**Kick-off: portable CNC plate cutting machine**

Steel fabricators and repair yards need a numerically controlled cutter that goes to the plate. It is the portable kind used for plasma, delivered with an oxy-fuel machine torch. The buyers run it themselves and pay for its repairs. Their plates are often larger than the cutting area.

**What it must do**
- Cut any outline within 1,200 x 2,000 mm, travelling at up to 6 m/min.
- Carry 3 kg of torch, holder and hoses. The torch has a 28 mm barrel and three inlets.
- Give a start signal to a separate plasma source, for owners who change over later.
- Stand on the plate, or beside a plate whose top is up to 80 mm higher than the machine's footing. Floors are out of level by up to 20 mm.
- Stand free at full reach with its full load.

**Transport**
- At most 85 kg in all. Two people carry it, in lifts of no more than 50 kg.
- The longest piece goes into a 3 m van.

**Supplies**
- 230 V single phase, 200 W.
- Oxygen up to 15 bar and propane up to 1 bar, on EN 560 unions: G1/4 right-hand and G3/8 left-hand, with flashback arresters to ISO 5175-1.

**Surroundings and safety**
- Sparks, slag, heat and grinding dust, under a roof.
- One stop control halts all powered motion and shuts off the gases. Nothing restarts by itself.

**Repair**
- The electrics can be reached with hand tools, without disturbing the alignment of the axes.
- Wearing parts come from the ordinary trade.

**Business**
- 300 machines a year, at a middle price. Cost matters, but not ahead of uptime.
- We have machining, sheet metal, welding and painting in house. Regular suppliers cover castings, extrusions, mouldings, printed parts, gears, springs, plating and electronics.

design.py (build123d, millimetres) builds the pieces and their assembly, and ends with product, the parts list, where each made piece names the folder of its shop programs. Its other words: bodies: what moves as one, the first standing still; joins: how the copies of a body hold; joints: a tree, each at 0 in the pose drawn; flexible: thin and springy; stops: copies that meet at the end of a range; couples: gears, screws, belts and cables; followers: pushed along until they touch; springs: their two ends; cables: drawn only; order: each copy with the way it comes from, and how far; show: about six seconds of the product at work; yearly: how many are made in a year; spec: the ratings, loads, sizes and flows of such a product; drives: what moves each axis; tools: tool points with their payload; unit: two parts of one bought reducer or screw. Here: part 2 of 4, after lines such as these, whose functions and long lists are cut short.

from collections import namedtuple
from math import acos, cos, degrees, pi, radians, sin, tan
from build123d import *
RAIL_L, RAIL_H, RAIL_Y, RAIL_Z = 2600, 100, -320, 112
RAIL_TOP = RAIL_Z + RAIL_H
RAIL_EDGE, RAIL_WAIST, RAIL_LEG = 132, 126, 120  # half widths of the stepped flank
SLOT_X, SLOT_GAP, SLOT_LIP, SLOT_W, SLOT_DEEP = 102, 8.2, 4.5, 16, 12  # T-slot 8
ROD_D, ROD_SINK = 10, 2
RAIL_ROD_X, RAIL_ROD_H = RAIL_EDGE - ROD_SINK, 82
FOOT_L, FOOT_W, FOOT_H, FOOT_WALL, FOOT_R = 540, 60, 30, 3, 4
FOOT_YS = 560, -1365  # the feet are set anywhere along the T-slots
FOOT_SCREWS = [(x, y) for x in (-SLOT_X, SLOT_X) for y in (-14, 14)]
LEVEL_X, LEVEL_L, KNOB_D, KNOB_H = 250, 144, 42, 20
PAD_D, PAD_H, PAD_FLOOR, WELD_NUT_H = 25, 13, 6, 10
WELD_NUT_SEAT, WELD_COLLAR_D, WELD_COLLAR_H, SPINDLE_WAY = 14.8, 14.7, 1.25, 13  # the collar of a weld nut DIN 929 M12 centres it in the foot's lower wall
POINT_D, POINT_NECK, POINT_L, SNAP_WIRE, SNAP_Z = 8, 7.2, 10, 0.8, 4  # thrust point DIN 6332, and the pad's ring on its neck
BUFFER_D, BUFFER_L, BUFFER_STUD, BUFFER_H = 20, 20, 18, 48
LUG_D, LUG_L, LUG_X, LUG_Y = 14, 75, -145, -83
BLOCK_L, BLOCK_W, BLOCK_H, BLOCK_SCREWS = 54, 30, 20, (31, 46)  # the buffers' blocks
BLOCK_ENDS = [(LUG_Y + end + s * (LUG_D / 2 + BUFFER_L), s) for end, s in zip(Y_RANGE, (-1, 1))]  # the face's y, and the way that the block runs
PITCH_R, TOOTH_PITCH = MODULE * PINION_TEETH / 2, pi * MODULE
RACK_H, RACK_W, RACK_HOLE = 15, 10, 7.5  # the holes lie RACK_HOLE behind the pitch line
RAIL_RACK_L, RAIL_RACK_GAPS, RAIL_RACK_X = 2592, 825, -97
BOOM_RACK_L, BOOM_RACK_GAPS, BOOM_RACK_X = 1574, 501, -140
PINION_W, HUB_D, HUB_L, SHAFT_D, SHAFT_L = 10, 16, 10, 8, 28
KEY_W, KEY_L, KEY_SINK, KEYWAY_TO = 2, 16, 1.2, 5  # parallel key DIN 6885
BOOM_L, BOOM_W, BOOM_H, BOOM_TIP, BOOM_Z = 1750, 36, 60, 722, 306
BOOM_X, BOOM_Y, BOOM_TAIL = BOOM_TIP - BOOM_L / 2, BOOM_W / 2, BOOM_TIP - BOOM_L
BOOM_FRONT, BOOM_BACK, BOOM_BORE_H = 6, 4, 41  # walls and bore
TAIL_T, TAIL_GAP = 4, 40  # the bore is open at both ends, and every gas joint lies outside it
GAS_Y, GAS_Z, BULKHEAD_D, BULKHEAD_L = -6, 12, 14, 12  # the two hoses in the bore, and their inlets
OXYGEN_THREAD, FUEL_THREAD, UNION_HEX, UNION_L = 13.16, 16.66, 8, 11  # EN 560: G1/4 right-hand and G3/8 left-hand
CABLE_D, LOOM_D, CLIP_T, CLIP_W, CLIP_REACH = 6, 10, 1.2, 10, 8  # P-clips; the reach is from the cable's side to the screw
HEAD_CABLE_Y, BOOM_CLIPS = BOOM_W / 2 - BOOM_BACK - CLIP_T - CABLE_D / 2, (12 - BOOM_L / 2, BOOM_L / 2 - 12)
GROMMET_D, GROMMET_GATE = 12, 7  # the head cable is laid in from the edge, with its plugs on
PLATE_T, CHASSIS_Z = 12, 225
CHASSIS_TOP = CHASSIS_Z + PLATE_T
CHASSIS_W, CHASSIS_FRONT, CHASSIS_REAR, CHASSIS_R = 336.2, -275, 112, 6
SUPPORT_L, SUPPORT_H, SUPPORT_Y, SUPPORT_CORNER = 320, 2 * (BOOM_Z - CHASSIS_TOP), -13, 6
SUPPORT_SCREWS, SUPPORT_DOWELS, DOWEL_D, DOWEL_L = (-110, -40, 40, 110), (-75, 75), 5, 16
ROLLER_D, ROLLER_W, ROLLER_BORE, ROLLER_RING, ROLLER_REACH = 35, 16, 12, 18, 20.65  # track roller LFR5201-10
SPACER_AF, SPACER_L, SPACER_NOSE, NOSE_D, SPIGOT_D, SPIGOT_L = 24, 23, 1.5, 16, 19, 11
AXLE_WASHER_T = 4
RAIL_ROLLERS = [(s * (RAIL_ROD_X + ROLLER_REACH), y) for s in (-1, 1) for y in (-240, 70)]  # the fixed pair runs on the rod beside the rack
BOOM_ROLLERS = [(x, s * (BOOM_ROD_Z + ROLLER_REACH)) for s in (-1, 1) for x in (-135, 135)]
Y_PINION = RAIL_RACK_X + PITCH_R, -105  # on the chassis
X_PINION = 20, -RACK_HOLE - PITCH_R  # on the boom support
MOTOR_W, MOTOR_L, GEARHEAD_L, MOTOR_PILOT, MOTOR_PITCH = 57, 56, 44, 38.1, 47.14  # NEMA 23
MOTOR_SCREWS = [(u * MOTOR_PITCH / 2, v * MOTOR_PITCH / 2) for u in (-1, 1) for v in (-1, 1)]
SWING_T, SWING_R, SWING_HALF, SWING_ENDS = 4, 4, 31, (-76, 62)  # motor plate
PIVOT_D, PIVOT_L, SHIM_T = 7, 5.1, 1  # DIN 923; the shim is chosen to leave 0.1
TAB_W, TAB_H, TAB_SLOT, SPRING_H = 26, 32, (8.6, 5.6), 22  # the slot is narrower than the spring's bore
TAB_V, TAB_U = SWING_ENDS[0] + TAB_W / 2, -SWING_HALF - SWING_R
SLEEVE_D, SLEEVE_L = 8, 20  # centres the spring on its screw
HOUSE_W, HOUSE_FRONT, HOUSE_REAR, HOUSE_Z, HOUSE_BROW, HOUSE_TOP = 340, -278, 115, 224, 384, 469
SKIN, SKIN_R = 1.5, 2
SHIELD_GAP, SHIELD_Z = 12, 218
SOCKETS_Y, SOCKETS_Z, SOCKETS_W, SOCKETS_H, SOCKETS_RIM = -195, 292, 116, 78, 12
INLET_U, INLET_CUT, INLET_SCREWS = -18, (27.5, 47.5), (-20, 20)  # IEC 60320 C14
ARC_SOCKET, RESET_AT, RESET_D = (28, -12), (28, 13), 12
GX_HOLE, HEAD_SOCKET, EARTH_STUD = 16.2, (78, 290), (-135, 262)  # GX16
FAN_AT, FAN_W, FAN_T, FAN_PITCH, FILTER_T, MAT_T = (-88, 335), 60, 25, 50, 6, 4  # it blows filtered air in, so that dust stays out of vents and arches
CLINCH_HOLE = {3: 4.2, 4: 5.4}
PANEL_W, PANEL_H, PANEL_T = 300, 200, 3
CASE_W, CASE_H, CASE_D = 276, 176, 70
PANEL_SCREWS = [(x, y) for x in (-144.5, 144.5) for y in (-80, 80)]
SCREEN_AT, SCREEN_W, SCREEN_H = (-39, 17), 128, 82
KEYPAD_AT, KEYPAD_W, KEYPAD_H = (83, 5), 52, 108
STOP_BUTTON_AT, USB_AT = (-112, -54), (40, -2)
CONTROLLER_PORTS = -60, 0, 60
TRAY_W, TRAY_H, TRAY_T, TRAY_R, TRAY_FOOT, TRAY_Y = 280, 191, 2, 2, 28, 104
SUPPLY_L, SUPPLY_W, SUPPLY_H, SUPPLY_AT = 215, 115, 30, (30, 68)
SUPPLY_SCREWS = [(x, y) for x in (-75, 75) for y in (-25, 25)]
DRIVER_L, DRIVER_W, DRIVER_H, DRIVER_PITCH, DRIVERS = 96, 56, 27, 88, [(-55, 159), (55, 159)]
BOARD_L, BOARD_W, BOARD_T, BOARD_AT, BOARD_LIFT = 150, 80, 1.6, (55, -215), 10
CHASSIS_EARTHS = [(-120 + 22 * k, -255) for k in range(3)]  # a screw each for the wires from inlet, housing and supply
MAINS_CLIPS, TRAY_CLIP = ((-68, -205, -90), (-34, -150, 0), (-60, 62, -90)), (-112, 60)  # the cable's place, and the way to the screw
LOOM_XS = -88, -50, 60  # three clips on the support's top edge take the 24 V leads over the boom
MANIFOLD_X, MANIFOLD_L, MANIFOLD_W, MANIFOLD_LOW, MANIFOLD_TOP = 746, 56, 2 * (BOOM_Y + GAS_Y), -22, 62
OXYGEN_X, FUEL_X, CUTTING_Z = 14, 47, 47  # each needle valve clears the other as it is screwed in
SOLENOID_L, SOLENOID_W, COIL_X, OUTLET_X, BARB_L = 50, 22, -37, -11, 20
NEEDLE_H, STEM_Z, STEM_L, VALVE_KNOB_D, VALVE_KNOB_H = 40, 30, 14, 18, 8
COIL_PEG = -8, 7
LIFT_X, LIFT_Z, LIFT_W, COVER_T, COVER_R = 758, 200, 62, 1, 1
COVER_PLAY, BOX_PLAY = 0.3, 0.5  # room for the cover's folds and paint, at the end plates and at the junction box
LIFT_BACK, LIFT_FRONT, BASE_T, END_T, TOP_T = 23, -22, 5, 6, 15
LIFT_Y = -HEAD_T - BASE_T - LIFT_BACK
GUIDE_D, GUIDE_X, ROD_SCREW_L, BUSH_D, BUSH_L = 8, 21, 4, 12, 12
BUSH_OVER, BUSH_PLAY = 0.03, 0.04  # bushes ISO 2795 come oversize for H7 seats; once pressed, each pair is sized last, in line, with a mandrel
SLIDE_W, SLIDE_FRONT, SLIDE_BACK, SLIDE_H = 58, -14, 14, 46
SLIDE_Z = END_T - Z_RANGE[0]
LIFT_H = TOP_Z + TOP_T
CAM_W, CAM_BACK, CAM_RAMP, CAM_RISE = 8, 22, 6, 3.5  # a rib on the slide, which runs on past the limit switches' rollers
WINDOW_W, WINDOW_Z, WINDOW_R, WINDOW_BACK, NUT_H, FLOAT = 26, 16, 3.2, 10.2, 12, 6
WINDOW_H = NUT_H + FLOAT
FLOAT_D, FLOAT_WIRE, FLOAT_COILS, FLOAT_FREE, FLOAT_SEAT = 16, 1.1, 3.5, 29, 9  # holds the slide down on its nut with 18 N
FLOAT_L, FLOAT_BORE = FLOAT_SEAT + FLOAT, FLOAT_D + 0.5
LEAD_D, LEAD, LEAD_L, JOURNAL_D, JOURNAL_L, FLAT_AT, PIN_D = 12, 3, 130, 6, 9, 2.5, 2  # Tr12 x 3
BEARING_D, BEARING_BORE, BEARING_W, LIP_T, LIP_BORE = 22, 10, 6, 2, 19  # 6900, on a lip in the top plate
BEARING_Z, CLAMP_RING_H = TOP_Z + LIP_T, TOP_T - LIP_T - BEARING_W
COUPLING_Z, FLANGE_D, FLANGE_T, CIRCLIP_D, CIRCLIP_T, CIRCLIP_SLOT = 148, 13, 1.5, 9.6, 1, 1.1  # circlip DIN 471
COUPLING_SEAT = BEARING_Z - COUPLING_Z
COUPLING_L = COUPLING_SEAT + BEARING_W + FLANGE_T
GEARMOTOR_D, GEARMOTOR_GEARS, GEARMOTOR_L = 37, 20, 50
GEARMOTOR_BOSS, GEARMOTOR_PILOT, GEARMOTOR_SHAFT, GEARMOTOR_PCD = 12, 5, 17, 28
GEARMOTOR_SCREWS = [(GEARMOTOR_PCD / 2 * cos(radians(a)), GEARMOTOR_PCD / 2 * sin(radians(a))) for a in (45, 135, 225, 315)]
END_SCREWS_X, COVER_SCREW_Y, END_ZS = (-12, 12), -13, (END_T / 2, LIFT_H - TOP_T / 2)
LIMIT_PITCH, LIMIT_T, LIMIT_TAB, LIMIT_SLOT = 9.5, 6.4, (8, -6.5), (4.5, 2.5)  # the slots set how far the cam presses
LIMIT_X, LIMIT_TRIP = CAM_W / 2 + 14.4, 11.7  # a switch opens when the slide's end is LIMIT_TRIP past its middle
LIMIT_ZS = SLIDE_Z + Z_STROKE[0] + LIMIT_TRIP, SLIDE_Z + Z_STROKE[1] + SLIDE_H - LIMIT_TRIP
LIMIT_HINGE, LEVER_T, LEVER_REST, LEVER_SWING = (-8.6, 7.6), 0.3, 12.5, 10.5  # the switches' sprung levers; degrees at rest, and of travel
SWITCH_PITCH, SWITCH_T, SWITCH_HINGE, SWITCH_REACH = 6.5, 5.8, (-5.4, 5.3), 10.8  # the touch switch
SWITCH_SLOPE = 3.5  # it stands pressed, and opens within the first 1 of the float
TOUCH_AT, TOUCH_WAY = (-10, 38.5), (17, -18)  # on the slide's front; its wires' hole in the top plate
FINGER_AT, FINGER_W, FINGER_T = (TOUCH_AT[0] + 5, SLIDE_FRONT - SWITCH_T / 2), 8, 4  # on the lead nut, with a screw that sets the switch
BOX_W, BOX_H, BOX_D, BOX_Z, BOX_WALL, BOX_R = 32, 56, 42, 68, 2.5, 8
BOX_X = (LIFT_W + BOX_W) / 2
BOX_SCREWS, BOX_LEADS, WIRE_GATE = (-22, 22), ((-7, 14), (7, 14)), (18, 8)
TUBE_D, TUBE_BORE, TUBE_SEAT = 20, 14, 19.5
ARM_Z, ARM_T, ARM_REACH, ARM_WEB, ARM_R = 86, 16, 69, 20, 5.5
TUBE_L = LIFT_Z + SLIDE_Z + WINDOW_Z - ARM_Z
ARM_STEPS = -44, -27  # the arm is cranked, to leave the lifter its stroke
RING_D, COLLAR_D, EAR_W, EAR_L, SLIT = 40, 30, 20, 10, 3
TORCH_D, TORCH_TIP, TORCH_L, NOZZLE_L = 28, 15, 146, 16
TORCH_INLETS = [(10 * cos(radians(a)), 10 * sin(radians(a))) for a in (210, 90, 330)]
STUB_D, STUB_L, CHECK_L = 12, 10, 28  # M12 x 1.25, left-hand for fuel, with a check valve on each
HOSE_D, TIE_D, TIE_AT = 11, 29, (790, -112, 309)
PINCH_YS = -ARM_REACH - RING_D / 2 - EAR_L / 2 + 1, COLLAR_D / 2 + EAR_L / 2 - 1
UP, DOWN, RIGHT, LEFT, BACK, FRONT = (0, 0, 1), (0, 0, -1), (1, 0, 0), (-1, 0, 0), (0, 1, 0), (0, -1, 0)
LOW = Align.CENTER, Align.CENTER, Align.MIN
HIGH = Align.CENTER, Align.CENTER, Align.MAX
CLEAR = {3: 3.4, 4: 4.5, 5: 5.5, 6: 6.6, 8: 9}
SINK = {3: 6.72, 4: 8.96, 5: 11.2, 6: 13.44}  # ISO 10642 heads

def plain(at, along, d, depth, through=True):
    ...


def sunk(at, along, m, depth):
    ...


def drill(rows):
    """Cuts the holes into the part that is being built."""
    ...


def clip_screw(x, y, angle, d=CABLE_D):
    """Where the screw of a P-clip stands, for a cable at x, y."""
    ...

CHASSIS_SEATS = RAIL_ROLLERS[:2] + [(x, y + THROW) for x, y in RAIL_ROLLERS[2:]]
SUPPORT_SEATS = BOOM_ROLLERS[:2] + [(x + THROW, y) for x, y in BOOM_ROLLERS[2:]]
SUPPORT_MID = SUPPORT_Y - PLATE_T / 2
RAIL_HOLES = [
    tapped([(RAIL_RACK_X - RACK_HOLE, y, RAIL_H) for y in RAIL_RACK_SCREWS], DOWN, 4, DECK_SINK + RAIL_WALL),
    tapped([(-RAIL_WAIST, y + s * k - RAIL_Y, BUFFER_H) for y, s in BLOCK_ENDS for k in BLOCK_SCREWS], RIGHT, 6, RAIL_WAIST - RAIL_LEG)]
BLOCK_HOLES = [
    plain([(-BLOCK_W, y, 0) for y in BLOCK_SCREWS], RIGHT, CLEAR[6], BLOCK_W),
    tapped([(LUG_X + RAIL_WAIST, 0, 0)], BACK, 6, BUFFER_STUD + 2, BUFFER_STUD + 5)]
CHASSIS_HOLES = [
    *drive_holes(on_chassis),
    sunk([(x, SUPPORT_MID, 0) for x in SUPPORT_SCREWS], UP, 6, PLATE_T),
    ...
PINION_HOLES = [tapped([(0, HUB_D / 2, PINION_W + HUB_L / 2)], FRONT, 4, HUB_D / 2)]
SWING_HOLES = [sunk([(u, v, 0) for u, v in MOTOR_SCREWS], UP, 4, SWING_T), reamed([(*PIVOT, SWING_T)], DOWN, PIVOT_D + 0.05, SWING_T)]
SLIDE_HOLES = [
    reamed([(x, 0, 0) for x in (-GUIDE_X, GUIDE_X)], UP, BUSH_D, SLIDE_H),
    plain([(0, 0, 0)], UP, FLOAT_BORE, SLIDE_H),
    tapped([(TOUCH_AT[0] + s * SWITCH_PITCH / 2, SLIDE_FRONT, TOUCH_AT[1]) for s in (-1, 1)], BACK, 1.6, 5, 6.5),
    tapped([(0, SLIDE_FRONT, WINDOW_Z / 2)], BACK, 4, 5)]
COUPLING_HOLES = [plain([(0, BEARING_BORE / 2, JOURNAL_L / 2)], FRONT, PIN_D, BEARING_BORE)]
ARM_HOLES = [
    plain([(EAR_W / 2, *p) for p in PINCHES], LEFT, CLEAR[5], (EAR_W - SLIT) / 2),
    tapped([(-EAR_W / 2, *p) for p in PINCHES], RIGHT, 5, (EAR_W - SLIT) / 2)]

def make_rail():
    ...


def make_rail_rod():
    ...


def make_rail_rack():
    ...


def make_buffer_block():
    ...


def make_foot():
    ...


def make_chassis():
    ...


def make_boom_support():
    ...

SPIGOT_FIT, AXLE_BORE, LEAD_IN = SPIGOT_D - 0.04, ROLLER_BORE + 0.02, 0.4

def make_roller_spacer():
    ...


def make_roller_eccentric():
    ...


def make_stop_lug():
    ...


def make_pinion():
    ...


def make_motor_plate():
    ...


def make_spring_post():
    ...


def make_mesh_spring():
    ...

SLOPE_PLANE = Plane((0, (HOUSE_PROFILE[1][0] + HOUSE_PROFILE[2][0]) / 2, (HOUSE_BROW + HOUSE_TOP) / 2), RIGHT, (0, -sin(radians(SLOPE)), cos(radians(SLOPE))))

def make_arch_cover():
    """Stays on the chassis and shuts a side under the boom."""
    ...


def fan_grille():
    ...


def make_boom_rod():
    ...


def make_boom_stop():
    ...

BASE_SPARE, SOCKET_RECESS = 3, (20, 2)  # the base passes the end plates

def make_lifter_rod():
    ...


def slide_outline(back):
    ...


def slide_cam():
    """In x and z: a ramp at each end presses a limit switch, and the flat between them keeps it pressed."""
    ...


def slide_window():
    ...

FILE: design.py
def make_lifter_slide():
    """Hangs on the lead nut. If the torch lands, the nut sinks in the window against its spring and lets the touch switch go."""
    with BuildPart() as slide:
        extrude(slide_outline(SLIDE_BACK), SLIDE_H)
        extrude(Plane.XZ.offset(-CAM_BACK) * slide_cam(), CAM_BACK - SLIDE_BACK)
        extrude(Plane.XZ.offset(-WINDOW_BACK) * slide_window(), WINDOW_BACK - SLIDE_FRONT, mode=Mode.SUBTRACT)
        Cylinder(TUBE_SEAT / 2, WINDOW_Z, align=LOW, mode=Mode.SUBTRACT)
        drill(SLIDE_HOLES)
    return slide.part


TUBE_FIT = TUBE_SEAT + 0.04


def make_lifter_tube():
    with BuildPart() as tube:
        Cylinder(TUBE_D / 2, TUBE_L - WINDOW_Z, align=LOW)
        Cylinder(TUBE_FIT / 2, TUBE_L, align=LOW)
        ends = tube.edges().filter_by(GeomType.CIRCLE).sort_by(Axis.Z)
        chamfer([ends[0], ends[-1]], LEAD_IN)
        Hole(TUBE_BORE / 2)
        with Locations((0, 0, TUBE_L)):
            Hole(FLOAT_BORE / 2, FLOAT_SEAT)
    return tube.part


def make_float_spring():
    return make_ring(FLOAT_D, FLOAT_D - 2 * FLOAT_WIRE, FLOAT_L)


COUPLING_FIT, COUPLING_D, BORE_PLAY = BEARING_BORE + 0.01, BEARING_BORE - 0.1, 0.03


def coupling_bore():
    with BuildSketch() as bore:
        Circle(JOURNAL_D / 2 + BORE_PLAY)
        with Locations((0, FLAT_AT + BORE_PLAY)):
            Rectangle(JOURNAL_D, JOURNAL_D, align=(Align.CENTER, Align.MIN), mode=Mode.SUBTRACT)
    return bore.sketch


def make_coupling():
    """Hangs in the bearing by its flange, and the screw hangs on its cross pin. The motor's shaft slides in the D, and gives only torque."""
    with BuildPart() as coupling:
        Cylinder(COUPLING_D / 2, COUPLING_SEAT - CIRCLIP_SLOT, align=LOW)
        chamfer(coupling.edges().sort_by(Axis.Z)[0], LEAD_IN)
        with Locations((0, 0, COUPLING_L)):
            Cylinder(CIRCLIP_D / 2, BEARING_W + FLANGE_T + CIRCLIP_SLOT, align=HIGH)
            Cylinder(COUPLING_FIT / 2, BEARING_W + FLANGE_T, align=HIGH)
            Cylinder(FLANGE_D / 2, FLANGE_T, align=HIGH)
        extrude(coupling_bore(), COUPLING_L, mode=Mode.SUBTRACT)
        drill(COUPLING_HOLES)
    return coupling.part


COVER_HOLES = [plain([(s * LIFT_W / 2, COVER_SCREW_Y, z) for z in END_ZS], (-s, 0, 0), CLEAR[3], COVER_T) for s in (-1, 1)]
COVER_LIP = 1  # the cover passes the end plates


def make_lifter_cover():
    with BuildPart() as cover:
        with BuildSketch(Plane.XY.offset(-COVER_LIP)):
            with Locations((0, LIFT_FRONT - COVER_T)):
                RectangleRounded(LIFT_W, LIFT_H, COVER_R + COVER_T, align=(Align.CENTER, Align.MIN))
            with Locations((0, LIFT_FRONT)):
                RectangleRounded(LIFT_W - 2 * COVER_T, LIFT_H, COVER_R, align=(Align.CENTER, Align.MIN), mode=Mode.SUBTRACT)
            with Locations((0, LIFT_BACK)):
                Rectangle(LIFT_H, LIFT_H, align=(Align.CENTER, Align.MAX), mode=Mode.INTERSECT)
        extrude(amount=LIFT_H + 2 * COVER_LIP)
        with Locations((LIFT_W / 2, LIFT_BACK, BOX_Z)):
            Box(4 * COVER_T, 2 * WIRE_GATE[1], WIRE_GATE[0], mode=Mode.SUBTRACT)
        drill(COVER_HOLES)
    return cover.part


def make_junction_box():
    """A cup with its rim on z = 0, over the lifter's socket."""
    with BuildPart() as box:
        with BuildSketch():
            RectangleRounded(BOX_W - 2 * BOX_PLAY, BOX_H, BOX_R)
        extrude(amount=BOX_D)
        fillet(box.edges().group_by(Axis.Z)[-1], BOX_R - 2)
        with BuildSketch():
            RectangleRounded(BOX_W - 2 * (BOX_PLAY + BOX_WALL), BOX_H - 2 * BOX_WALL, BOX_R - BOX_WALL)
            with Locations(*[(0, y * (1 + 1 / 22)) for y in BOX_SCREWS]):
                SlotOverall(9, 7, rotation=90, mode=Mode.SUBTRACT)
        extrude(amount=BOX_D - BOX_WALL - 1, mode=Mode.SUBTRACT)
        with Locations((-BOX_W / 2, 0, 0)):
            Box(3 * BOX_WALL, WIRE_GATE[0], 2 * WIRE_GATE[1], mode=Mode.SUBTRACT)
        drill([plain([(0, y, 0) for y in BOX_SCREWS], UP, 2.3, 10), plain([(x, BOX_H / 2, z) for x, z in BOX_LEADS], FRONT, 5, 6)])
    return box.part


def torch_arm_outline():
    with BuildSketch() as outline:
        with Locations((0, -ARM_REACH / 2)):
            Rectangle(ARM_WEB, ARM_REACH)
        Circle(COLLAR_D / 2)
        Rectangle(EAR_W, COLLAR_D / 2 + EAR_L, align=(Align.CENTER, Align.MIN))
        with Locations((0, -ARM_REACH)):
            Circle(RING_D / 2)
            Rectangle(EAR_W, RING_D / 2 + EAR_L, align=(Align.CENTER, Align.MAX))
        fillet(outline.vertices().filter_by(lambda v: PINCH_YS[0] < v.Y < PINCH_YS[1] and abs(v.X) <= ARM_WEB / 2 + 0.1), ARM_R)
    return outline.sketch


ARM_BORES = (0, TUBE_D + 0.04), (-ARM_REACH, TORCH_D + 0.04)


def make_torch_clamp():
    """An arm with a slit ring at each end, for the lifter's tube and the torch's barrel."""
    with BuildPart() as arm:
        extrude(torch_arm_outline(), 2 * ARM_T)
        for y, z, side in zip(ARM_STEPS, (0, ARM_T), (Align.MAX, Align.MIN)):
            with Locations((0, y, z)):
                Box(2 * RING_D, ARM_REACH, ARM_T, align=(Align.CENTER, side, Align.MIN), mode=Mode.SUBTRACT)
        for (y, d), side in zip(ARM_BORES, (Align.MIN, Align.MAX)):
            with Locations((0, y)):
                Hole(d / 2)
                Box(SLIT, RING_D, 2 * ARM_T, align=(Align.CENTER, side, Align.MIN), mode=Mode.SUBTRACT)
        drill(ARM_HOLES)
    return arm.part


# ======== Standard parts
def make_ring(outside, bore, height):
    with BuildPart() as ring:
        Cylinder(outside / 2, height, align=LOW)
        Hole(bore / 2)
    return ring.part


def make_turned(*profile):
    with BuildPart() as turned:
        with BuildSketch(Plane.XZ):
            Polygon(*profile, align=None)
        revolve()
    return turned.part


def hexagon(z, across, height, mode=Mode.ADD):
    """Adds a hexagon from z upward to the part that is being built, or sinks it."""
    extrude(Plane.XY.offset(z) * Face(Wire.make_polygon([(across / 3**0.5 * cos(k * pi / 3), across / 3**0.5 * sin(k * pi / 3)) for k in range(6)])), height, mode=mode)


def make_cap_screw(d, length):
    head, key = {1.6: (3, 1.5), 2: (3.8, 1.5), 3: (5.5, 2.5), 4: (7, 3), 5: (8.5, 4), 6: (10, 5), 8: (13, 6)}[d]
    with BuildPart() as screw:
        Cylinder(head / 2, d, align=LOW)
        Cylinder(d / 2, length, align=HIGH)
        hexagon(d / 2, key, d / 2, Mode.SUBTRACT)
    return screw.part


def make_button_screw(d, length):
    head, height, key = {3: (5.7, 1.65, 2), 4: (7.6, 2.2, 2.5), 6: (10.5, 3.3, 4)}[d]
    with BuildPart() as screw:
        Cylinder(head / 2, height, align=LOW)
        fillet(screw.edges().sort_by(Axis.Z)[-1], 0.85 * height)
        Cylinder(d / 2, length, align=HIGH)
        hexagon(0.3 * height, key, height, Mode.SUBTRACT)
    return screw.part


def make_sunk_screw(d, length):
    with BuildPart() as screw:
        Cone(d / 2, SINK[d] / 2, (SINK[d] - d) / 2, align=HIGH)
        Cylinder(d / 2, length, align=HIGH)
        hexagon(-0.4 * d, {3: 2, 4: 2.5, 5: 3, 6: 4}[d], d, Mode.SUBTRACT)
    return screw.part


def make_set_screw(d, length):
    with BuildPart() as screw:
        Cylinder(d / 2, length, align=HIGH)
        chamfer(screw.edges().sort_by(Axis.Z)[0], 0.45)
        hexagon(-1.5, d / 2, 1.5, Mode.SUBTRACT)
    return screw.part


def make_shoulder_screw(d, length, m, thread, head, height):
    """The head bears on z = 0."""
    with BuildPart() as screw:
        Cylinder(head / 2, height, align=LOW)
        Cylinder(d / 2, length, align=HIGH)
        Cylinder(m / 2, length + thread, align=HIGH)
        hexagon(0.4 * height, d / 2, height, Mode.SUBTRACT)
    return screw.part


def make_pivot_screw():
    with BuildPart() as screw:
        Cylinder(5.5, 2.7, align=LOW)
        Cylinder(PIVOT_D / 2, PIVOT_L, align=HIGH)
        Cylinder(2.5, PIVOT_L + 7, align=HIGH)
        with Locations((0, 0, 2.7)):
            Box(11, 1.2, 1.3, align=HIGH, mode=Mode.SUBTRACT)
    return screw.part


def make_nut(d, across, height):
    with BuildPart() as nut:
        hexagon(0, across, height)
        Hole(d / 2)
    return nut.part


def make_weld_nut():
    with BuildPart() as nut:
        add(make_nut(12, 19, WELD_NUT_H))
        with Locations((0, 0, WELD_NUT_H)):
            add(make_ring(WELD_COLLAR_D, SPINDLE_WAY, WELD_COLLAR_H))
    return nut.part


def make_clinch_nut(d):
    body, height = {3: (6.3, 1.5), 4: (7.9, 2)}[d]
    return make_turned((d / 2, -0.9), (CLINCH_HOLE[d] / 2, -0.9), (CLINCH_HOLE[d] / 2, 0), (body / 2, 0), (body / 2, height), (d / 2, height))


def make_standoff(d, across, length):
    with BuildPart() as standoff:
        hexagon(0, across, length)
        Cylinder(d / 2, 6, align=HIGH)
        with Locations((0, 0, length)):
            Hole(d / 2, 8)
    return standoff.part


def make_slot_nut():
    with BuildPart() as nut:
        Box(13.5, 22, 6.4, align=LOW)
        Box(7.8, 22, 1.2, align=HIGH)
        Hole(4)
    return nut.part


def make_levelling_knob():
    with BuildPart() as knob:
        with BuildSketch(Plane.XY.offset(KNOB_H / 2)):
            Circle(KNOB_D / 2)
            with PolarLocations(KNOB_D / 2 + 3, 7):
                Circle(6.5, mode=Mode.SUBTRACT)
        extrude(amount=KNOB_H / 2)
        Cone(10, 12, KNOB_H / 2, align=LOW)
        Cylinder(6, 8, align=LOW, mode=Mode.SUBTRACT)
    return knob.part


def make_levelling_spindle():
    """From the tip of its thrust point."""
    r, neck = POINT_D / 2, POINT_NECK / 2
    return make_turned((0, 0), (1.5, 0), (r - 0.6, 0.4), (r, 1.4), (r, SNAP_Z - 1), (neck, SNAP_Z - 0.6), (neck, POINT_L - 1), (6, POINT_L), (6, LEVEL_L + 8), (0, LEVEL_L + 8))


def make_levelling_pad():
    """The spindle's point turns on its floor, and the ring in its groove keeps it on."""
    bore, low = POINT_D / 2 + 0.05, PAD_FLOOR + SNAP_Z
    return make_turned((0, 0), (PAD_D / 2, 0), (PAD_D / 2, 4), (9, 6), (9, PAD_H), (bore, PAD_H), (bore, low + 0.9), (bore + SNAP_WIRE, low + 0.9),
                       (bore + SNAP_WIRE, low), (bore, low), (bore, PAD_FLOOR), (0, PAD_FLOOR))


def make_pad_ring():
    with BuildPart() as ring:
        Torus(POINT_D / 2 + 0.05, SNAP_WIRE / 2, align=LOW)
        Box(POINT_D, 2, 2 * SNAP_WIRE, align=(Align.MIN, Align.CENTER, Align.MIN), mode=Mode.SUBTRACT)
    return ring.part


def make_roller_inner():
    r, w = ROLLER_RING / 2, ROLLER_W / 2
    return make_turned((ROLLER_BORE / 2, -w), (r, -w), (r, -4), (r + 2, -4), (r + 2, 4), (r, 4), (r, w), (ROLLER_BORE / 2, w))


def make_roller_outer():
    r, w, play = ROLLER_RING / 2, ROLLER_W / 2 - 0.1, 0.04
    with BuildPart() as ring:
        with BuildSketch(Plane.XZ):
            Polygon((r + play, -w), (ROLLER_D / 2, -w), (ROLLER_D / 2, w), (r + play, w), (r + play, 4 + play), (r + 2 + play, 4 + play),
                    (r + 2 + play, -4 - play), (r + play, -4 - play), align=None)
            with Locations((ROLLER_REACH + 0.1, 0)):
                Circle(ROD_D / 2 + 0.1, mode=Mode.SUBTRACT)
        revolve()
    return ring.part


def make_stepper():
    """With its planetary gearhead, whose face is on z = 0."""
    with BuildPart() as motor:
        for z, height, corner in ((0, 12, 4), (GEARHEAD_L - 8, 20, 4), (GEARHEAD_L + 12, MOTOR_L - 22, 9), (GEARHEAD_L + MOTOR_L - 10, 10, 4)):
            with BuildSketch(Plane.XY.offset(z)) as frame:
                Rectangle(MOTOR_W, MOTOR_W)
                chamfer(frame.vertices(), corner)
            extrude(amount=height)
        Cylinder(MOTOR_W / 2 - 1, GEARHEAD_L, align=LOW)
        Cylinder(MOTOR_PILOT / 2, 1.6, align=HIGH)
        with Locations((0, 0, -1.6)):
            Cylinder(SHAFT_D / 2 + 0.03, 21.6, align=LOW, mode=Mode.SUBTRACT)
        with Locations((0, 0, 8)):
            Cylinder(SHAFT_D + 0.03, 6, align=LOW, mode=Mode.SUBTRACT)
        with Locations(*MOTOR_SCREWS):
            Hole(2, 10)
    return motor.part


def make_stepper_shaft():
    with BuildPart() as shaft:
        with Locations((0, 0, -SHAFT_L)):
            Cylinder(SHAFT_D / 2, SHAFT_L + 19.9, align=LOW)
        with Locations((0, 0, 8.03)):
            Cylinder(SHAFT_D, 5.94, align=LOW)
        with Locations((SHAFT_D / 2 - KEY_SINK, 0, (PINION_W + HUB_L) / 2 - SHAFT_L)):
            add(make_key(), mode=Mode.SUBTRACT)
    return shaft.part


def make_key():
    with BuildPart() as key:
        with BuildSketch(Plane.YZ):
            SlotOverall(KEY_L, KEY_W, rotation=90)
        extrude(amount=KEY_W)
    return key.part


def make_controller():
    with BuildPart() as controller:
        with BuildSketch():
            RectangleRounded(CASE_W, CASE_H, 3)
            with Locations((STOP_BUTTON_AT[0] + 22, STOP_BUTTON_AT[1] + 22)):
                Rectangle(CASE_H, CASE_H, align=Align.MAX, mode=Mode.SUBTRACT)
        extrude(amount=-CASE_D)
        with BuildSketch():
            RectangleRounded(PANEL_W, PANEL_H, 5)
            with Locations(*PANEL_SCREWS):
                Circle(CLEAR[3] / 2, mode=Mode.SUBTRACT)
            with Locations(STOP_BUTTON_AT):
                Circle(8.1, mode=Mode.SUBTRACT)
        extrude(amount=PANEL_T)
        with Locations(*[(x, 50, -CASE_D) for x in CONTROLLER_PORTS]):
            Box(42, 14, 10, align=HIGH)
        with Locations((*SCREEN_AT, PANEL_T)):
            Box(SCREEN_W, SCREEN_H, 2, align=HIGH, mode=Mode.SUBTRACT)
        with Locations((*USB_AT, PANEL_T)):
            Box(4.46, 12, 12, align=HIGH, mode=Mode.SUBTRACT)  # USB type A, over its sprung contacts
    return controller.part


def make_pad(width, height, thickness):
    with BuildPart() as pad:
        with BuildSketch():
            RectangleRounded(width, height, 1.5)
        extrude(amount=thickness)
    return pad.part


def make_keypad():
    with BuildPart() as keypad:
        add(make_pad(KEYPAD_W, KEYPAD_H, 0.5))
        with GridLocations(KEYPAD_W / 3, KEYPAD_H / 7, 3, 7):
            add(make_pad(14, 12, 1.3))
    return keypad.part


def make_usb_stick():
    with BuildPart() as stick:
        add(make_pad(9, 18, 42))
        Box(4.5, 12, 12, align=HIGH)
    return stick.part


def make_stop_button():
    """Two contacts that open, with two tabs each."""
    with BuildPart() as button:
        add(make_turned((0, -28), (7, -28), (7, -12), (8, -12), (8, 0), (10, 0), (10, 5), (5, 5), (5, 0), (0, 0)))
        with Locations((0, 0, -28)):
            with GridLocations(7, 7, 2, 2):
                Box(2.8, 0.5, 6, align=HIGH)
    return button.part


def make_reset_button():
    r = RESET_D / 2
    with BuildPart() as button:
        add(make_turned((0, -18), (r - 1, -18), (r - 1, -12), (r, -12), (r, 0), (r + 1, 0), (r + 1, 0.8), (r, 1.5), (4.1, 1.5), (4.1, -2), (0, -2)))
        with Locations((-2.5, 0, -18), (2.5, 0, -18)):
            Box(0.5, 2, 5, align=HIGH)
    return button.part


def make_stop_button_head():
    with BuildPart() as head:
        with Locations((0, 0, 13)):
            Cylinder(15, 14, align=LOW)
        fillet(head.edges().sort_by(Axis.Z)[-1], 6)
        Cylinder(5, 13, align=LOW)
    return head.part


def make_supply():
    """Nine screw terminals at +x: L, N, earth, three minus, three plus."""
    with BuildPart() as supply:
        Box(SUPPLY_L, SUPPLY_W, SUPPLY_H, align=LOW)
        with Locations((SUPPLY_L / 2, 0, 1.5)):
            Box(34, SUPPLY_W, SUPPLY_H, align=LOW, mode=Mode.SUBTRACT)
        with Locations((SUPPLY_L / 2 - 9.5, -11.75, 0)):
            Box(15, 87, 17, align=LOW)
            with GridLocations(0, 9.5, 1, 10):
                Box(15, 1.5, 25, align=LOW)
            with GridLocations(0, 9.5, 1, 9):
                Cylinder(3.3, 19.5, align=LOW)
        with Locations((-8.5, 0, SUPPLY_H)):
            with GridLocations(11, 34, 16, 3):
                Box(4, 26, 2, mode=Mode.SUBTRACT)
        with Locations(*SUPPLY_SCREWS):
            Hole(2, 5)
    return supply.part


def make_driver():
    with BuildPart() as driver:
        Box(DRIVER_L, DRIVER_W, 3, align=LOW)
        Box(DRIVER_L - 18, DRIVER_W, DRIVER_H, align=LOW)
        with GridLocations(38, 0, 2, 1):
            Box(32, 12, DRIVER_H + 6, align=LOW)  # plug-in terminals: signals, and power with the motor
        with GridLocations(DRIVER_PITCH, 0, 2, 1):
            Hole(CLEAR[4] / 2)
    return driver.part


def make_fan():
    with BuildPart() as fan:
        with BuildSketch():
            RectangleRounded(FAN_W, FAN_W, 4)
            Circle(28.5, mode=Mode.SUBTRACT)
            with GridLocations(FAN_PITCH, FAN_PITCH, 2, 2):
                Circle(2.15, mode=Mode.SUBTRACT)
        extrude(amount=FAN_T)
        with Locations((0, 0, FAN_T)):
            Cylinder(15.5, FAN_T - 2, align=HIGH)
            Box(FAN_W - 1, 3, 2, align=HIGH)
        with Locations((0, 0, FAN_T / 2)):
            with PolarLocations(21, 7):
                Box(13, 16, 1, rotation=(40, 0, 0))
    return fan.part


def make_fan_filter():
    """The frame, open toward z = 0 for its mat."""
    with BuildPart() as frame:
        add(make_pad(FAN_W + 4, FAN_W + 4, FILTER_T))
        Cylinder(FAN_W / 2 - 1.5, MAT_T, align=LOW, mode=Mode.SUBTRACT)
        extrude(fan_grille(), FILTER_T, mode=Mode.SUBTRACT)
        with GridLocations(FAN_PITCH, FAN_PITCH, 2, 2):
            Hole(CLEAR[4] / 2)
    return frame.part


def make_inlet():
    with BuildPart() as inlet:
        add(make_pad(31, 51.5, 3))
        with BuildSketch():
            SlotOverall(50, 10)
        extrude(amount=3)
        with Locations((0, 0, -22)):
            add(make_pad(INLET_CUT[0] - 0.4, INLET_CUT[1] - 0.4, 22))
            with Locations((-7, -10), (0, -14), (7, -10)):
                Box(0.8, 4.8, 8, align=HIGH)
        with Locations((0, -11, 3)):
            Box(23, 16, 17, align=HIGH, mode=Mode.SUBTRACT)
        with Locations((-7, -10, -14), (0, -14, -14), (7, -10, -14)):
            Box(2, 4, 13, align=LOW)
        with Locations((0, 15, 3)):
            Box(19, 12, 5, rotation=(0, 9, 0))
        drill([sunk([(u, 0, 3) for u in INLET_SCREWS], DOWN, 3, 3)])
    return inlet.part


def make_round_socket():
    """GX16: the flange bears on z = 0 from behind."""
    return make_turned((0, -12), (5, -12), (5, -7.5), (8, -7.5), (8, -2.5), (9.5, -2.5), (9.5, 0), (8, 0), (8, 11.5), (6.2, 11.5), (6.2, 2), (0, 2))


def make_round_plug():
    """GX16, in the frame of its socket."""
    return make_turned((0, 2), (6.1, 2), (6.1, 11.5), (8, 11.5), (8, 6), (9.3, 6), (9.3, 15), (7.5, 15), (7.5, 30), (5.5, 38), (0, 38))


def make_ring_terminal():
    with BuildPart() as terminal:
        Cylinder(4, 0.8, align=LOW)
        with Locations((5, 0)):
            Box(6, 4, 0.8, align=LOW)
        with Locations((11, 0)):
            Box(8, 4, 4, align=LOW)
        Hole(2.15)
    return terminal.part


def make_clip(d):
    """A P-clip on z = 0, round a cable that runs along y; its screw stands toward +x."""
    with BuildPart() as clip:
        with BuildSketch(Plane.XZ):
            Rectangle(d / 2 + CLIP_REACH + CLIP_W / 2, 2 * CLIP_T, align=Align.MIN)
            with Locations((0, d / 2 + CLIP_T)):
                Circle(d / 2 + CLIP_T)
                Circle(d / 2, mode=Mode.SUBTRACT)
        extrude(amount=CLIP_W / 2, both=True)
        with Locations(clip_screw(0, 0, 0, d)):
            Hole(2.15)
    return clip.part


def make_grommet():
    r, groove = CABLE_D / 2, GROMMET_D / 2
    return make_turned((r, -2), (groove + 2, -2), (groove + 2, 0), (groove, 0), (groove, TAIL_T), (groove + 2, TAIL_T), (groove + 2, TAIL_T + 2), (r, TAIL_T + 2))


def barb(z):
    """Adds a 6 mm hose tail on z to the part that is being built, with the ferrule that is crimped on its hose."""
    with Locations((0, 0, z)):
        Cylinder(HOSE_D / 2 + 0.7, 0.75 * BARB_L, align=LOW)
        with Locations((0, 0, 1)):
            Cylinder(HOSE_D / 2 + 0.1, BARB_L, align=LOW, mode=Mode.SUBTRACT)
    with Locations(*[(0, 0, z + k * BARB_L / 4) for k in range(4)]):
        Cone(3.8, 3.2, BARB_L / 4, align=LOW)


def make_hose_tail():
    with BuildPart() as tail:
        Cylinder(5, 7, align=HIGH)
        hexagon(0, 12, 5)
        barb(5)
        Hole(2.2)
    return tail.part


def make_gas_inlet(d):
    """Its hexagon bears on z = 0, with the union's thread below and the hose tail above."""
    with BuildPart() as inlet:
        hexagon(-UNION_HEX, 17, UNION_HEX)
        Cylinder(d / 2, UNION_HEX + UNION_L, align=HIGH)
        Cylinder(BULKHEAD_D / 2, BULKHEAD_L, align=LOW)
        barb(BULKHEAD_L)
        Hole(2.2)
    return inlet.part


def make_union_nut(d, across, height, left):
    """Its floor seats on the male end at z = 0. A left-hand nut has notched corners."""
    with BuildPart() as nut:
        hexagon(-UNION_L + 2, across, height)
        Cylinder(d / 2, UNION_L, align=HIGH, mode=Mode.SUBTRACT)
        if left:
            with Locations((0, 0, -3)):
                add(make_ring(2 * across, across, 1), mode=Mode.SUBTRACT)
    return nut.part


def make_arrester(d, across, left=False):
    with BuildPart() as arrester:
        add(make_union_nut(d, across, 14, left))
        add(make_turned((0, 0), (5, 0), (5, 7), (11, 9), (11, 43), (d / 2, 45), (d / 2, 45 + UNION_L), (0, 45 + UNION_L)))
        Hole(2.2)
    return arrester.part


def make_check_valve(left=False):
    with BuildPart() as valve:
        add(make_union_nut(STUB_D, 14, 12, left))
        Cylinder(6.9, CHECK_L - STUB_L, align=LOW)
        barb(CHECK_L - STUB_L)
        Hole(2.2)
    return valve.part


def make_needle_valve():
    with BuildPart() as valve:
        Cylinder(5, 7, align=HIGH)
        hexagon(0, 14, NEEDLE_H)
        with Locations(Plane((0, 0, STEM_Z), z_dir=BACK)):
            Cylinder(6, STEM_L - 3, align=LOW)
            Cylinder(2.5, STEM_L + 5, align=LOW)
        barb(NEEDLE_H)
        Hole(2.2)
    return valve.part


def make_valve_knob():
    with BuildPart() as knob:
        Cylinder(VALVE_KNOB_D / 2, VALVE_KNOB_H, align=LOW)
        with PolarLocations(VALVE_KNOB_D / 2 + 1, 8):
            Hole(2.3)
        Cylinder(2.5, 5, align=LOW, mode=Mode.SUBTRACT)
    return knob.part


def make_solenoid_valve():
    """Its inlet is screwed in along +x, up to x = 0."""
    with BuildPart() as valve:
        Box(SOLENOID_L, SOLENOID_W, SOLENOID_W, align=(Align.MAX, Align.CENTER, Align.CENTER))
        with Locations(Plane.YZ):
            Cylinder(5, 7, align=LOW)
        with Locations((COIL_X, 0, 0)):
            Cylinder(5, 45, align=LOW)
            with Locations(COIL_PEG):
                Cylinder(1.5, SOLENOID_W / 2 + 2, align=LOW)
        with Locations((OUTLET_X, 0, 0)):
            Cylinder(6, SOLENOID_W / 2 + 8, align=LOW)
            barb(SOLENOID_W / 2 + 8)
        drill([plain([(7, 0, 0)], LEFT, 4.4, 7 - COIL_X), plain([(OUTLET_X, 0, 0)], UP, 4.2, SOLENOID_W + BARB_L)])
    return valve.part


def make_coil():
    with BuildPart() as coil:
        add(make_pad(26, 28, 26))
        Hole(5.15)
        with Locations(COIL_PEG):
            Cylinder(1.55, 2.5, align=LOW, mode=Mode.SUBTRACT)
    return coil.part


def make_bearing_outer():
    r, w = BEARING_D / 2, BEARING_W
    return make_turned((6.95, 0.3), (9.25, 0.3), (9.25, 0), (r, 0), (r, w), (9.25, w), (9.25, w - 0.3), (6.95, w - 0.3))


def make_circlip():
    r = CIRCLIP_D / 2
    with BuildPart() as ring:
        with BuildSketch():
            with Locations((0, 0.4)):
                Circle(r + 1.4)
            Rectangle(8.4, 2 * r, align=(Align.CENTER, Align.MAX))
            Circle(r + 3.3, mode=Mode.INTERSECT)
            Circle(r, mode=Mode.SUBTRACT)
            Rectangle(2.4, 2 * r, align=(Align.CENTER, Align.MAX), mode=Mode.SUBTRACT)
            with Locations((-2.7, -6), (2.7, -6)):
                Circle(0.75, mode=Mode.SUBTRACT)
        extrude(amount=CIRCLIP_T)
    return ring.part


def make_spring_pin():
    with BuildPart() as pin:
        Cylinder(PIN_D / 2, BEARING_BORE, align=HIGH)
        chamfer(pin.edges().filter_by(GeomType.CIRCLE), 0.2)
        Hole(PIN_D / 2 - 0.4)
        Box(0.25, PIN_D, BEARING_BORE, align=(Align.CENTER, Align.MAX, Align.MAX), mode=Mode.SUBTRACT)
    return pin.part


def make_gear_motor():
    """Its face is on z = 0, its terminals on top."""
    with BuildPart() as motor:
        Cylinder(GEARMOTOR_D / 2, GEARMOTOR_GEARS, align=LOW)
        Cylinder(GEARMOTOR_D / 2 - 1.5, GEARMOTOR_L, align=LOW)
        fillet(motor.edges().sort_by(Axis.Z)[-1], 1.5)
        Cylinder(5, GEARMOTOR_L + 2, align=LOW)
        Cylinder(GEARMOTOR_BOSS / 2, GEARMOTOR_PILOT, align=HIGH)
        with Locations((12, -4, GEARMOTOR_L), (12, 4, GEARMOTOR_L)):
            Box(0.6, 2.8, 4, align=LOW)
        Hole(JOURNAL_D / 2 + 0.03, 10)
        with Locations((0, 0, 3)):
            Cylinder(6.03, 4, align=LOW, mode=Mode.SUBTRACT)
        with Locations(*GEARMOTOR_SCREWS):
            Cylinder(1.5, 6, align=LOW, mode=Mode.SUBTRACT)
    return motor.part


def make_flatted_shaft(profile, flat_from, flat_to):
    with BuildPart() as shaft:
        add(make_turned(*profile))
        with Locations((0, FLAT_AT, flat_from)):
            Box(JOURNAL_D, 1, flat_to - flat_from, align=(Align.CENTER, Align.MIN, Align.MIN), mode=Mode.SUBTRACT)
    return shaft.part


def make_gear_motor_shaft():
    r, end = JOURNAL_D / 2, -GEARMOTOR_SHAFT
    return make_flatted_shaft([(0, end), (r, end), (r, 3.03), (6, 3.03), (6, 6.97), (r, 6.97), (r, 9.9), (0, 9.9)], end, -GEARMOTOR_PILOT)


def make_lead_screw():
    r = JOURNAL_D / 2
    with BuildPart() as screw:
        add(make_flatted_shaft([(0, -LEAD_L), (LEAD_D / 2, -LEAD_L), (LEAD_D / 2, 0), (r, 0), (r, JOURNAL_L), (0, JOURNAL_L)], 0, JOURNAL_L))
        drill(COUPLING_HOLES)
    return screw.part


def make_lead_nut():
    """Its top is on z = 0; the screw in the finger presses the touch switch."""
    with BuildPart() as nut:
        with BuildSketch(Plane.XZ):
            RectangleRounded(WINDOW_W - 0.2, NUT_H, WINDOW_R, align=(Align.CENTER, Align.MAX))
        extrude(amount=WINDOW_BACK - 0.1, both=True)
        with Locations((FINGER_AT[0], 0, -NUT_H / 2)):
            Box(FINGER_W, 3.2 - FINGER_AT[1], FINGER_T, align=(Align.CENTER, Align.MAX, Align.CENTER))
        with Locations(FINGER_AT):
            Hole(1.5)
        Hole(LEAD_D / 2 + 0.05)
    return nut.part

def make_limit_switch():
    """It lies on z = 0, with its lever at +y and its two tabs at -y."""
    with BuildPart() as switch:
        with Locations((0, 2.2)):
            Box(19.8, 10.2, LIMIT_T, align=LOW)
        with Locations(*[(s * LIMIT_TAB[0], -6.1, LIMIT_T / 2) for s in (-1, 1)]):
            Box(0.5, 6.4, 3.2)
        with GridLocations(LIMIT_PITCH, 0, 2, 1):
            Hole(1.15)
        with Locations((*LIMIT_HINGE, LIMIT_T / 2)):
            Cylinder(0.65, 3.8, mode=Mode.SUBTRACT)
    return switch.part


def make_roller_lever():
    """At rest, with the roller's top 16.8 over the holes; it switches at 14.8 and bears 14."""
    reach, rise = 16, 3.4
    with BuildPart() as lever:
        with Locations(Pos(*LIMIT_HINGE, LIMIT_T / 2) * Rot(0, 0, LEVER_REST)):
            Cylinder(0.6, 3.6)
            Box(reach, LEVER_T, 3.6, align=(Align.MIN, Align.CENTER, Align.CENTER))
            with Locations((reach, rise)):
                Cylinder(2.4, 3)
                Box(2, rise + LEVER_T / 2, 3.6, align=(Align.CENTER, Align.MAX, Align.CENTER))
    return lever.part


def make_microswitch():
    with BuildPart() as switch:
        with Locations((0, 1.75)):
            Box(12.8, 6.5, SWITCH_T, align=LOW)
        with Locations((-5.1, -3.25, SWITCH_T / 2), (5.1, -3.25, SWITCH_T / 2)):
            Box(0.9, 3.5, 0.6)
        with GridLocations(SWITCH_PITCH, 0, 2, 1):
            Hole(1)
        with Locations((*SWITCH_HINGE, SWITCH_T / 2)):
            Cylinder(0.65, 3.4, mode=Mode.SUBTRACT)
    return switch.part


def make_switch_lever():
    with BuildPart() as lever:
        with Locations(Pos(*SWITCH_HINGE, SWITCH_T / 2) * Rot(0, 0, SWITCH_SLOPE)):
            Cylinder(0.6, 3.2)
            Box(SWITCH_REACH, LEVER_T, 3.2, align=(Align.MIN, Align.CENTER, Align.CENTER))
    return lever.part


def make_diode():
    with BuildPart() as diode:
        Cylinder(2.65, 9.5, rotation=(0, 90, 0))
        Box(2 * LIMIT_TAB[0] - 0.5, 1.3, 1.3)
    return diode.part


def make_torch():
    """From the nozzle's tip: nut, barrel, head, and the inlets for cutting oxygen, preheat oxygen and fuel."""
    r = TORCH_D / 2
    with BuildPart() as torch:
        add(make_turned((0, NOZZLE_L), (8, NOZZLE_L), (10, 26), (r - 2, 30), (r, 42), (r, TORCH_L - 39), (r + 2, TORCH_L - 36), (r + 2, TORCH_L), (0, TORCH_L)))
        with Locations(*TORCH_INLETS):
            with Locations((0, 0, TORCH_L)):
                Cylinder(STUB_D / 2, STUB_L, align=LOW)
        drill([plain([(x, y, TORCH_L + STUB_L) for x, y in TORCH_INLETS], DOWN, 4, STUB_L + 20),
               plain([(0, 0, TORCH_L - 16)], DOWN, 20, 8), plain([(0, 0, NOZZLE_L)], UP, 4, TORCH_L - NOZZLE_L - 20)])
    return torch.part


def make_nozzle():
    return make_turned((0.8, 0), (3.5, 0), (6.5, NOZZLE_L), (2, NOZZLE_L))


# ======== Places
RAIL = Pos(0, RAIL_Y, RAIL_Z)
RAIL_RACK = Pos(RAIL_RACK_X, RAIL_Y, RAIL_TOP) * Rot(0, 0, -90)
FEET = [Pos(0, y, RAIL_Z) for y in FOOT_YS]
LEVELS = [(x, y) for y in FOOT_YS for x in (-LEVEL_X, LEVEL_X)]
BLOCKS = [Pos(-RAIL_WAIST, y, RAIL_Z + BUFFER_H) * Rot(180 * (s < 0), 0, 0) for y, s in BLOCK_ENDS]
CHASSIS = Pos(0, 0, CHASSIS_Z)
SUPPORT = Pos(0, SUPPORT_Y, BOOM_Z) * Rot(90, 0, 0)
AXLES = [CHASSIS * Pos(*p) for p in RAIL_ROLLERS] + [SUPPORT * Pos(*p) for p in BOOM_ROLLERS]
ROLLERS = [axle * Pos(0, 0, -SPACER_L - ROLLER_W / 2) for axle in AXLES]
ECCENTRICS = [CHASSIS * Pos(*p) * Rot(0, 0, 90) for p in CHASSIS_SEATS[2:]] + [SUPPORT * Pos(*p) for p in SUPPORT_SEATS[2:]]
DRIVES = [CHASSIS * Pos(*Y_PINION, PLATE_T), SUPPORT * Pos(*X_PINION, PLATE_T) * Rot(0, 0, -90)]
MESH = [(Y_PINION[1] - RAIL_Y) % TOOTH_PITCH, (X_PINION[0] - BOOM_RACK_X) % TOOTH_PITCH]  # from a gap of the rack to the pinion
SHAFTS = [drive * Pos(0, 0, SWING_T) * Rot(0, 0, degrees(way / PITCH_R)) for drive, way in zip(DRIVES, MESH)]
SPRINGS = [drive * Pos(TAB_U, TAB_V, SPRING_H) * Rot(0, 90, 0) for drive in DRIVES]
PANEL = SLOPE_PLANE.location
TORCH_SIDE = Plane.YZ.offset(HOUSE_W / 2 - SKIN).location
SOCKET_SIDE = Plane.YZ.offset(-HOUSE_W / 2).location
ARCH_COVERS = [Plane.YZ.offset(x).location for x in (CHASSIS_W / 2, -CHASSIS_W / 2 - SKIN)]
SOCKETS = SOCKET_SIDE * Pos(SOCKETS_Y, SOCKETS_Z, -SKIN)
FLIP = Rot(0, 180, 0)
INLET = SOCKETS * Pos(INLET_U, 0) * FLIP
TRAY = Pos(0, TRAY_Y, CHASSIS_TOP) * Rot(90, 0, 0)
SUPPLY = TRAY * Pos(*SUPPLY_AT) * Rot(0, 0, 180)
BOARD = Pos(*BOARD_AT, CHASSIS_TOP + BOARD_LIFT)
EARTHS = [SOCKET_SIDE * Pos(*EARTH_STUD, SKIN) * Rot(0, 0, 90), *[Pos(*p, CHASSIS_TOP) * Rot(0, 0, 90) for p in CHASSIS_EARTHS]]
RESET = SOCKETS * Pos(*RESET_AT) * FLIP
FILTER = SOCKET_SIDE * Pos(*FAN_AT) * FLIP
BOOM = Pos(BOOM_X, BOOM_Y, BOOM_Z)
BOOM_FACE = Pos(BOOM_RACK_X, 0, BOOM_Z) * Rot(90, 0, 0)
CLIPS = [*[Pos(x, y, CHASSIS_TOP) * Rot(0, 0, angle) for x, y, angle in MAINS_CLIPS], TRAY * Pos(*TRAY_CLIP) * Rot(0, 0, 180),
         *[BOOM * Plane((x, BOOM_W / 2 - BOOM_BACK, 0), UP, FRONT).location for x in BOOM_CLIPS]]
LOOMS = [Pos(x, SUPPORT_MID, BOOM_Z + SUPPORT_H / 2) for x in LOOM_XS]
TAIL = Pos(BOOM_TAIL - TAIL_GAP - TAIL_T, BOOM_Y, BOOM_Z) * Plane.YZ.location
GAS_INLETS = [TAIL * Pos(GAS_Y, z) for z in (GAS_Z, -GAS_Z)]
ARRESTERS = [at * Pos(0, 0, -UNION_HEX - UNION_L) * FLIP for at in GAS_INLETS]
MANIFOLD = Pos(MANIFOLD_X, BOOM_Y + GAS_Y, BOOM_Z)
NEEDLES = [MANIFOLD * Pos(x, 0, MANIFOLD_TOP) for x in (OXYGEN_X, FUEL_X)]
SOLENOID = MANIFOLD * Pos(0, 0, CUTTING_Z)
HEAD = Pos(LIFT_X, 0, BOOM_Z) * Rot(90, 0, 0)
LIFT = Pos(LIFT_X, LIFT_Y, LIFT_Z)
BASE = LIFT * Pos(0, LIFT_BACK + BASE_T, 0) * Rot(90, 0, 0)
SLIDE = LIFT * Pos(0, 0, SLIDE_Z)
NUT = SLIDE * Pos(0, 0, WINDOW_Z + WINDOW_H)
FLOAT_SPRING = SLIDE * Pos(0, 0, WINDOW_Z - FLOAT_SEAT)
COUPLING = LIFT * Pos(0, 0, COUPLING_Z)
BEARING = LIFT * Pos(0, 0, BEARING_Z)
GEARMOTOR = LIFT * Pos(0, 0, LIFT_H)
BOX = BASE * Pos(BOX_X, BOX_Z, BASE_T)
LIMITS = [BASE * Pos(LIMIT_X, LIMIT_ZS[0], BASE_T + LIMIT_T) * Rot(0, 0, 90) * FLIP, BASE * Pos(LIMIT_X, LIMIT_ZS[1], BASE_T) * Rot(0, 0, 90)]
TOUCH = SLIDE * Pos(TOUCH_AT[0], SLIDE_FRONT - SWITCH_T, TOUCH_AT[1]) * Rot(-90, 0, 0)
ROUND_SOCKETS = [SOCKETS * Pos(*ARC_SOCKET, SKIN) * FLIP, SOCKET_SIDE * Pos(*HEAD_SOCKET, SKIN) * FLIP, BOX * Pos(0, 0, -SOCKET_RECESS[1]) * FLIP]
ARM = Pos(LIFT_X, LIFT_Y, ARM_Z)
TORCH = Pos(LIFT_X, LIFT_Y - ARM_REACH, TORCH_TIP)
CHECKS = [TORCH * Pos(*p, TORCH_L + STUB_L) for p in TORCH_INLETS]


def heads(place, row, lift=0):
    """The places of the screws in a row of holes, with their heads lift above its mouths."""
    return [place * Plane(p, z_dir=-Vector(row.along)).location * Pos(0, 0, lift) for p in row.at]


if __name__ == "__main__":
    rail_rod, boom_rod, lifter_rod, foot = make_rail_rod(), make_boom_rod(), make_lifter_rod(), make_foot()
    rack_screw, foot_screw, slot_nut = make_sunk_screw(4, 16), make_cap_screw(8, 14), make_slot_nut()
    spindle, knob, pad, pad_ring = make_levelling_spindle(), make_levelling_knob(), make_levelling_pad(), make_pad_ring()
    weld_nut, lock_nut = make_weld_nut(), make_nut(12, 18, 6)
    buffer = make_turned((0, -BUFFER_STUD), (3, -BUFFER_STUD), (3, 0), (BUFFER_D / 2, 0), (BUFFER_D / 2, BUFFER_L), (0, BUFFER_L))
    buffer_block, block_screw = make_buffer_block(), make_cap_screw(6, 40)
    spacer, eccentric, roller_inner, roller_outer = make_roller_spacer(), make_roller_eccentric(), make_roller_inner(), make_roller_outer()
    axle, axle_washer, axle_nut = make_shoulder_screw(ROLLER_BORE, 50, 10, 16, 18, 8), make_ring(25, 10.5, AXLE_WASHER_T), make_nut(10, 16, 8.4)
    support_screw, dowel = make_sunk_screw(6, 25), make_turned((0, 0), (DOWEL_D / 2, 0), (DOWEL_D / 2, DOWEL_L), (0, DOWEL_L))
    motor_plate, stepper, stepper_shaft, pinion, key = make_motor_plate(), make_stepper(), make_stepper_shaft(), make_pinion(), make_key()
    motor_screw, set_screw, pivot_screw = make_sunk_screw(4, 12), make_set_screw(4, 4), make_pivot_screw()
    post, post_screw, spring = make_spring_post(), make_sunk_screw(5, 20), make_mesh_spring()
    spring_washer, spring_screw, shim = make_ring(15, 5.3, 1.2), make_cap_screw(5, 50), make_ring(13, PIVOT_D + 0.1, SHIM_T)
    m3x6, m3x8 = (make_button_screw(3, length) for length in (6, 8))
    m4x6, m4x8, m4x10, m4x40 = (make_button_screw(4, length) for length in (6, 8, 10, 40))
    m3_nut, m4_nut, m3_clinch, m4_clinch = make_nut(3, 5.5, 2.4), make_nut(4, 7, 3.2), make_clinch_nut(3), make_clinch_nut(4)
    arch_cover, earth_washer, inlet_screw = make_arch_cover(), make_ring(8, 4.3, 0.5), make_sunk_screw(3, 8)
    shield_spacer, board_spacer, driver = make_standoff(4, 7, SHIELD_GAP), make_standoff(3, 5.5, BOARD_LIFT), make_driver()
    key_cap, round_socket, round_plug, socket_nut = make_pad(14, 12, 1.3), make_round_socket(), make_round_plug(), make_nut(16, 18, 2)
    ring_terminal, boom_stop, stop_screw = make_ring_terminal(), make_boom_stop(), make_sunk_screw(6, 12)
    sleeve, cable_clip, loom_clip = make_ring(SLEEVE_D, 5.3, SLEEVE_L), make_clip(CABLE_D), make_clip(LOOM_D)
    hose_tail, check_valve, needle_valve, valve_knob = make_hose_tail(), make_check_valve(), make_needle_valve(), make_valve_knob()
    tail_spacer, bulkhead_nut, head_bolt, head_screw = make_standoff(4, 7, TAIL_GAP), make_nut(BULKHEAD_D, 17, 4), make_button_screw(6, 12), make_sunk_screw(5, 16)
    base_screw, end_screw, rod_screw, bush = make_sunk_screw(4, 10), make_sunk_screw(3, 10), make_set_screw(3, ROD_SCREW_L), make_ring(BUSH_D + BUSH_OVER, GUIDE_D + BUSH_PLAY, BUSH_L)
    limit_switch, roller_lever, limit_screw, limit_nut, diode = make_limit_switch(), make_roller_lever(), make_cap_screw(2, 16), make_nut(2, 4, 1.6), make_diode()
    switch_screw, gear_motor_screw = make_cap_screw(1.6, 10), make_sunk_screw(3, 20)
    box_screw, pinch_screw = make_turned((0, -13), (1.45, -13), (1.45, 0), (2.8, 0), (2.8, 1.2), (1.5, 2.2), (0, 2.2)), make_cap_screw(5, 20)

    assembly = Compound(children=[
        RAIL * make_rail(),  # Rail-1
        *[RAIL * Pos(x, 0, RAIL_ROD_H) * Rot(90, 0, 0) * rail_rod for x in (-RAIL_ROD_X, RAIL_ROD_X)],  # Rail rod
        RAIL_RACK * make_rail_rack(),  # Rail rack-1
        *[at * rack_screw for at in heads(RAIL, RAIL_HOLES[0], RACK_W)],  # Rail rack screw
        *[at * foot for at in FEET],  # Foot
        *[at * Pos(x, y, SLOT_LIP) * slot_nut for at in FEET for x, y in FOOT_SCREWS],  # Slot nut
        *[at * Pos(x, y, -FOOT_WALL) * FLIP * foot_screw for at in FEET for x, y in FOOT_SCREWS],  # Foot screw
        *[Pos(x, y, RAIL_Z - FOOT_H - WELD_NUT_H) * weld_nut for x, y in LEVELS],  # Weld nut
        *[Pos(x, y, RAIL_Z - FOOT_H - WELD_NUT_H) * FLIP * lock_nut for x, y in LEVELS],  # Lock nut
        *[Pos(x, y, PAD_FLOOR) * spindle for x, y in LEVELS],  # Levelling spindle
        *[Pos(x, y, PAD_FLOOR + LEVEL_L) * knob for x, y in LEVELS],  # Levelling knob
        *[Pos(x, y, 0) * pad for x, y in LEVELS],  # Levelling pad
        *[Pos(x, y, PAD_FLOOR + SNAP_Z) * pad_ring for x, y in LEVELS],  # Pad ring
        *[at * buffer_block for at in BLOCKS],  # Buffer block
        *[at * block_screw for at in heads(RAIL, RAIL_HOLES[1], BLOCK_W)],  # Block screw
        *[at * buffer for block in BLOCKS for at in heads(block, BLOCK_HOLES[1])],  # Buffer
        CHASSIS * make_chassis(),  # Chassis-1
        SUPPORT * make_boom_support(),  # Boom support-1
        *[CHASSIS * Pos(x, SUPPORT_MID, PLATE_T - DOWEL_L / 2) * dowel for x in SUPPORT_DOWELS],  # Dowel
        *[at * support_screw for at in heads(CHASSIS, CHASSIS_HOLES[2])],  # Support screw
        CHASSIS * Pos(LUG_X, LUG_Y) * make_stop_lug(),  # Stop lug-1
        Pos(LUG_X, LUG_Y, CHASSIS_TOP) * make_cap_screw(8, 25),  # Lug screw-1
        *[at * spacer for at in AXLES[:2] + AXLES[4:6]],  # Roller spacer
        *[at * eccentric for at in ECCENTRICS],  # Roller eccentric
        *[at * roller_inner for at in ROLLERS],  # Roller inner ring
        *[at * roller_outer for at in ROLLERS],  # Roller outer ring
        *[at * Pos(0, 0, -ROLLER_W / 2) * FLIP * axle for at in ROLLERS],  # Roller axle
        *[at * Pos(0, 0, PLATE_T) * axle_washer for at in AXLES],  # Axle washer
        *[at * Pos(0, 0, PLATE_T + AXLE_WASHER_T) * axle_nut for at in AXLES],  # Axle nut
        *[at * motor_plate for at in DRIVES],  # Motor plate
        *[at * Pos(0, 0, SWING_T) * stepper for at in DRIVES],  # Stepper
        *[at * stepper_shaft for at in SHAFTS],  # Stepper shaft
        *[at * motor_screw for drive in DRIVES for at in heads(drive, SWING_HOLES[0])],  # Stepper screw
        *[at * Pos(0, 0, -SHAFT_L) * pinion for at in SHAFTS],  # Pinion
        *[at * Pos(SHAFT_D / 2 - KEY_SINK, 0, (PINION_W + HUB_L) / 2 - SHAFT_L) * key for at in SHAFTS],  # Key
        *[at * set_screw for shaft in SHAFTS for at in heads(shaft * Pos(0, 0, -SHAFT_L), PINION_HOLES[0])],  # Pinion set screw
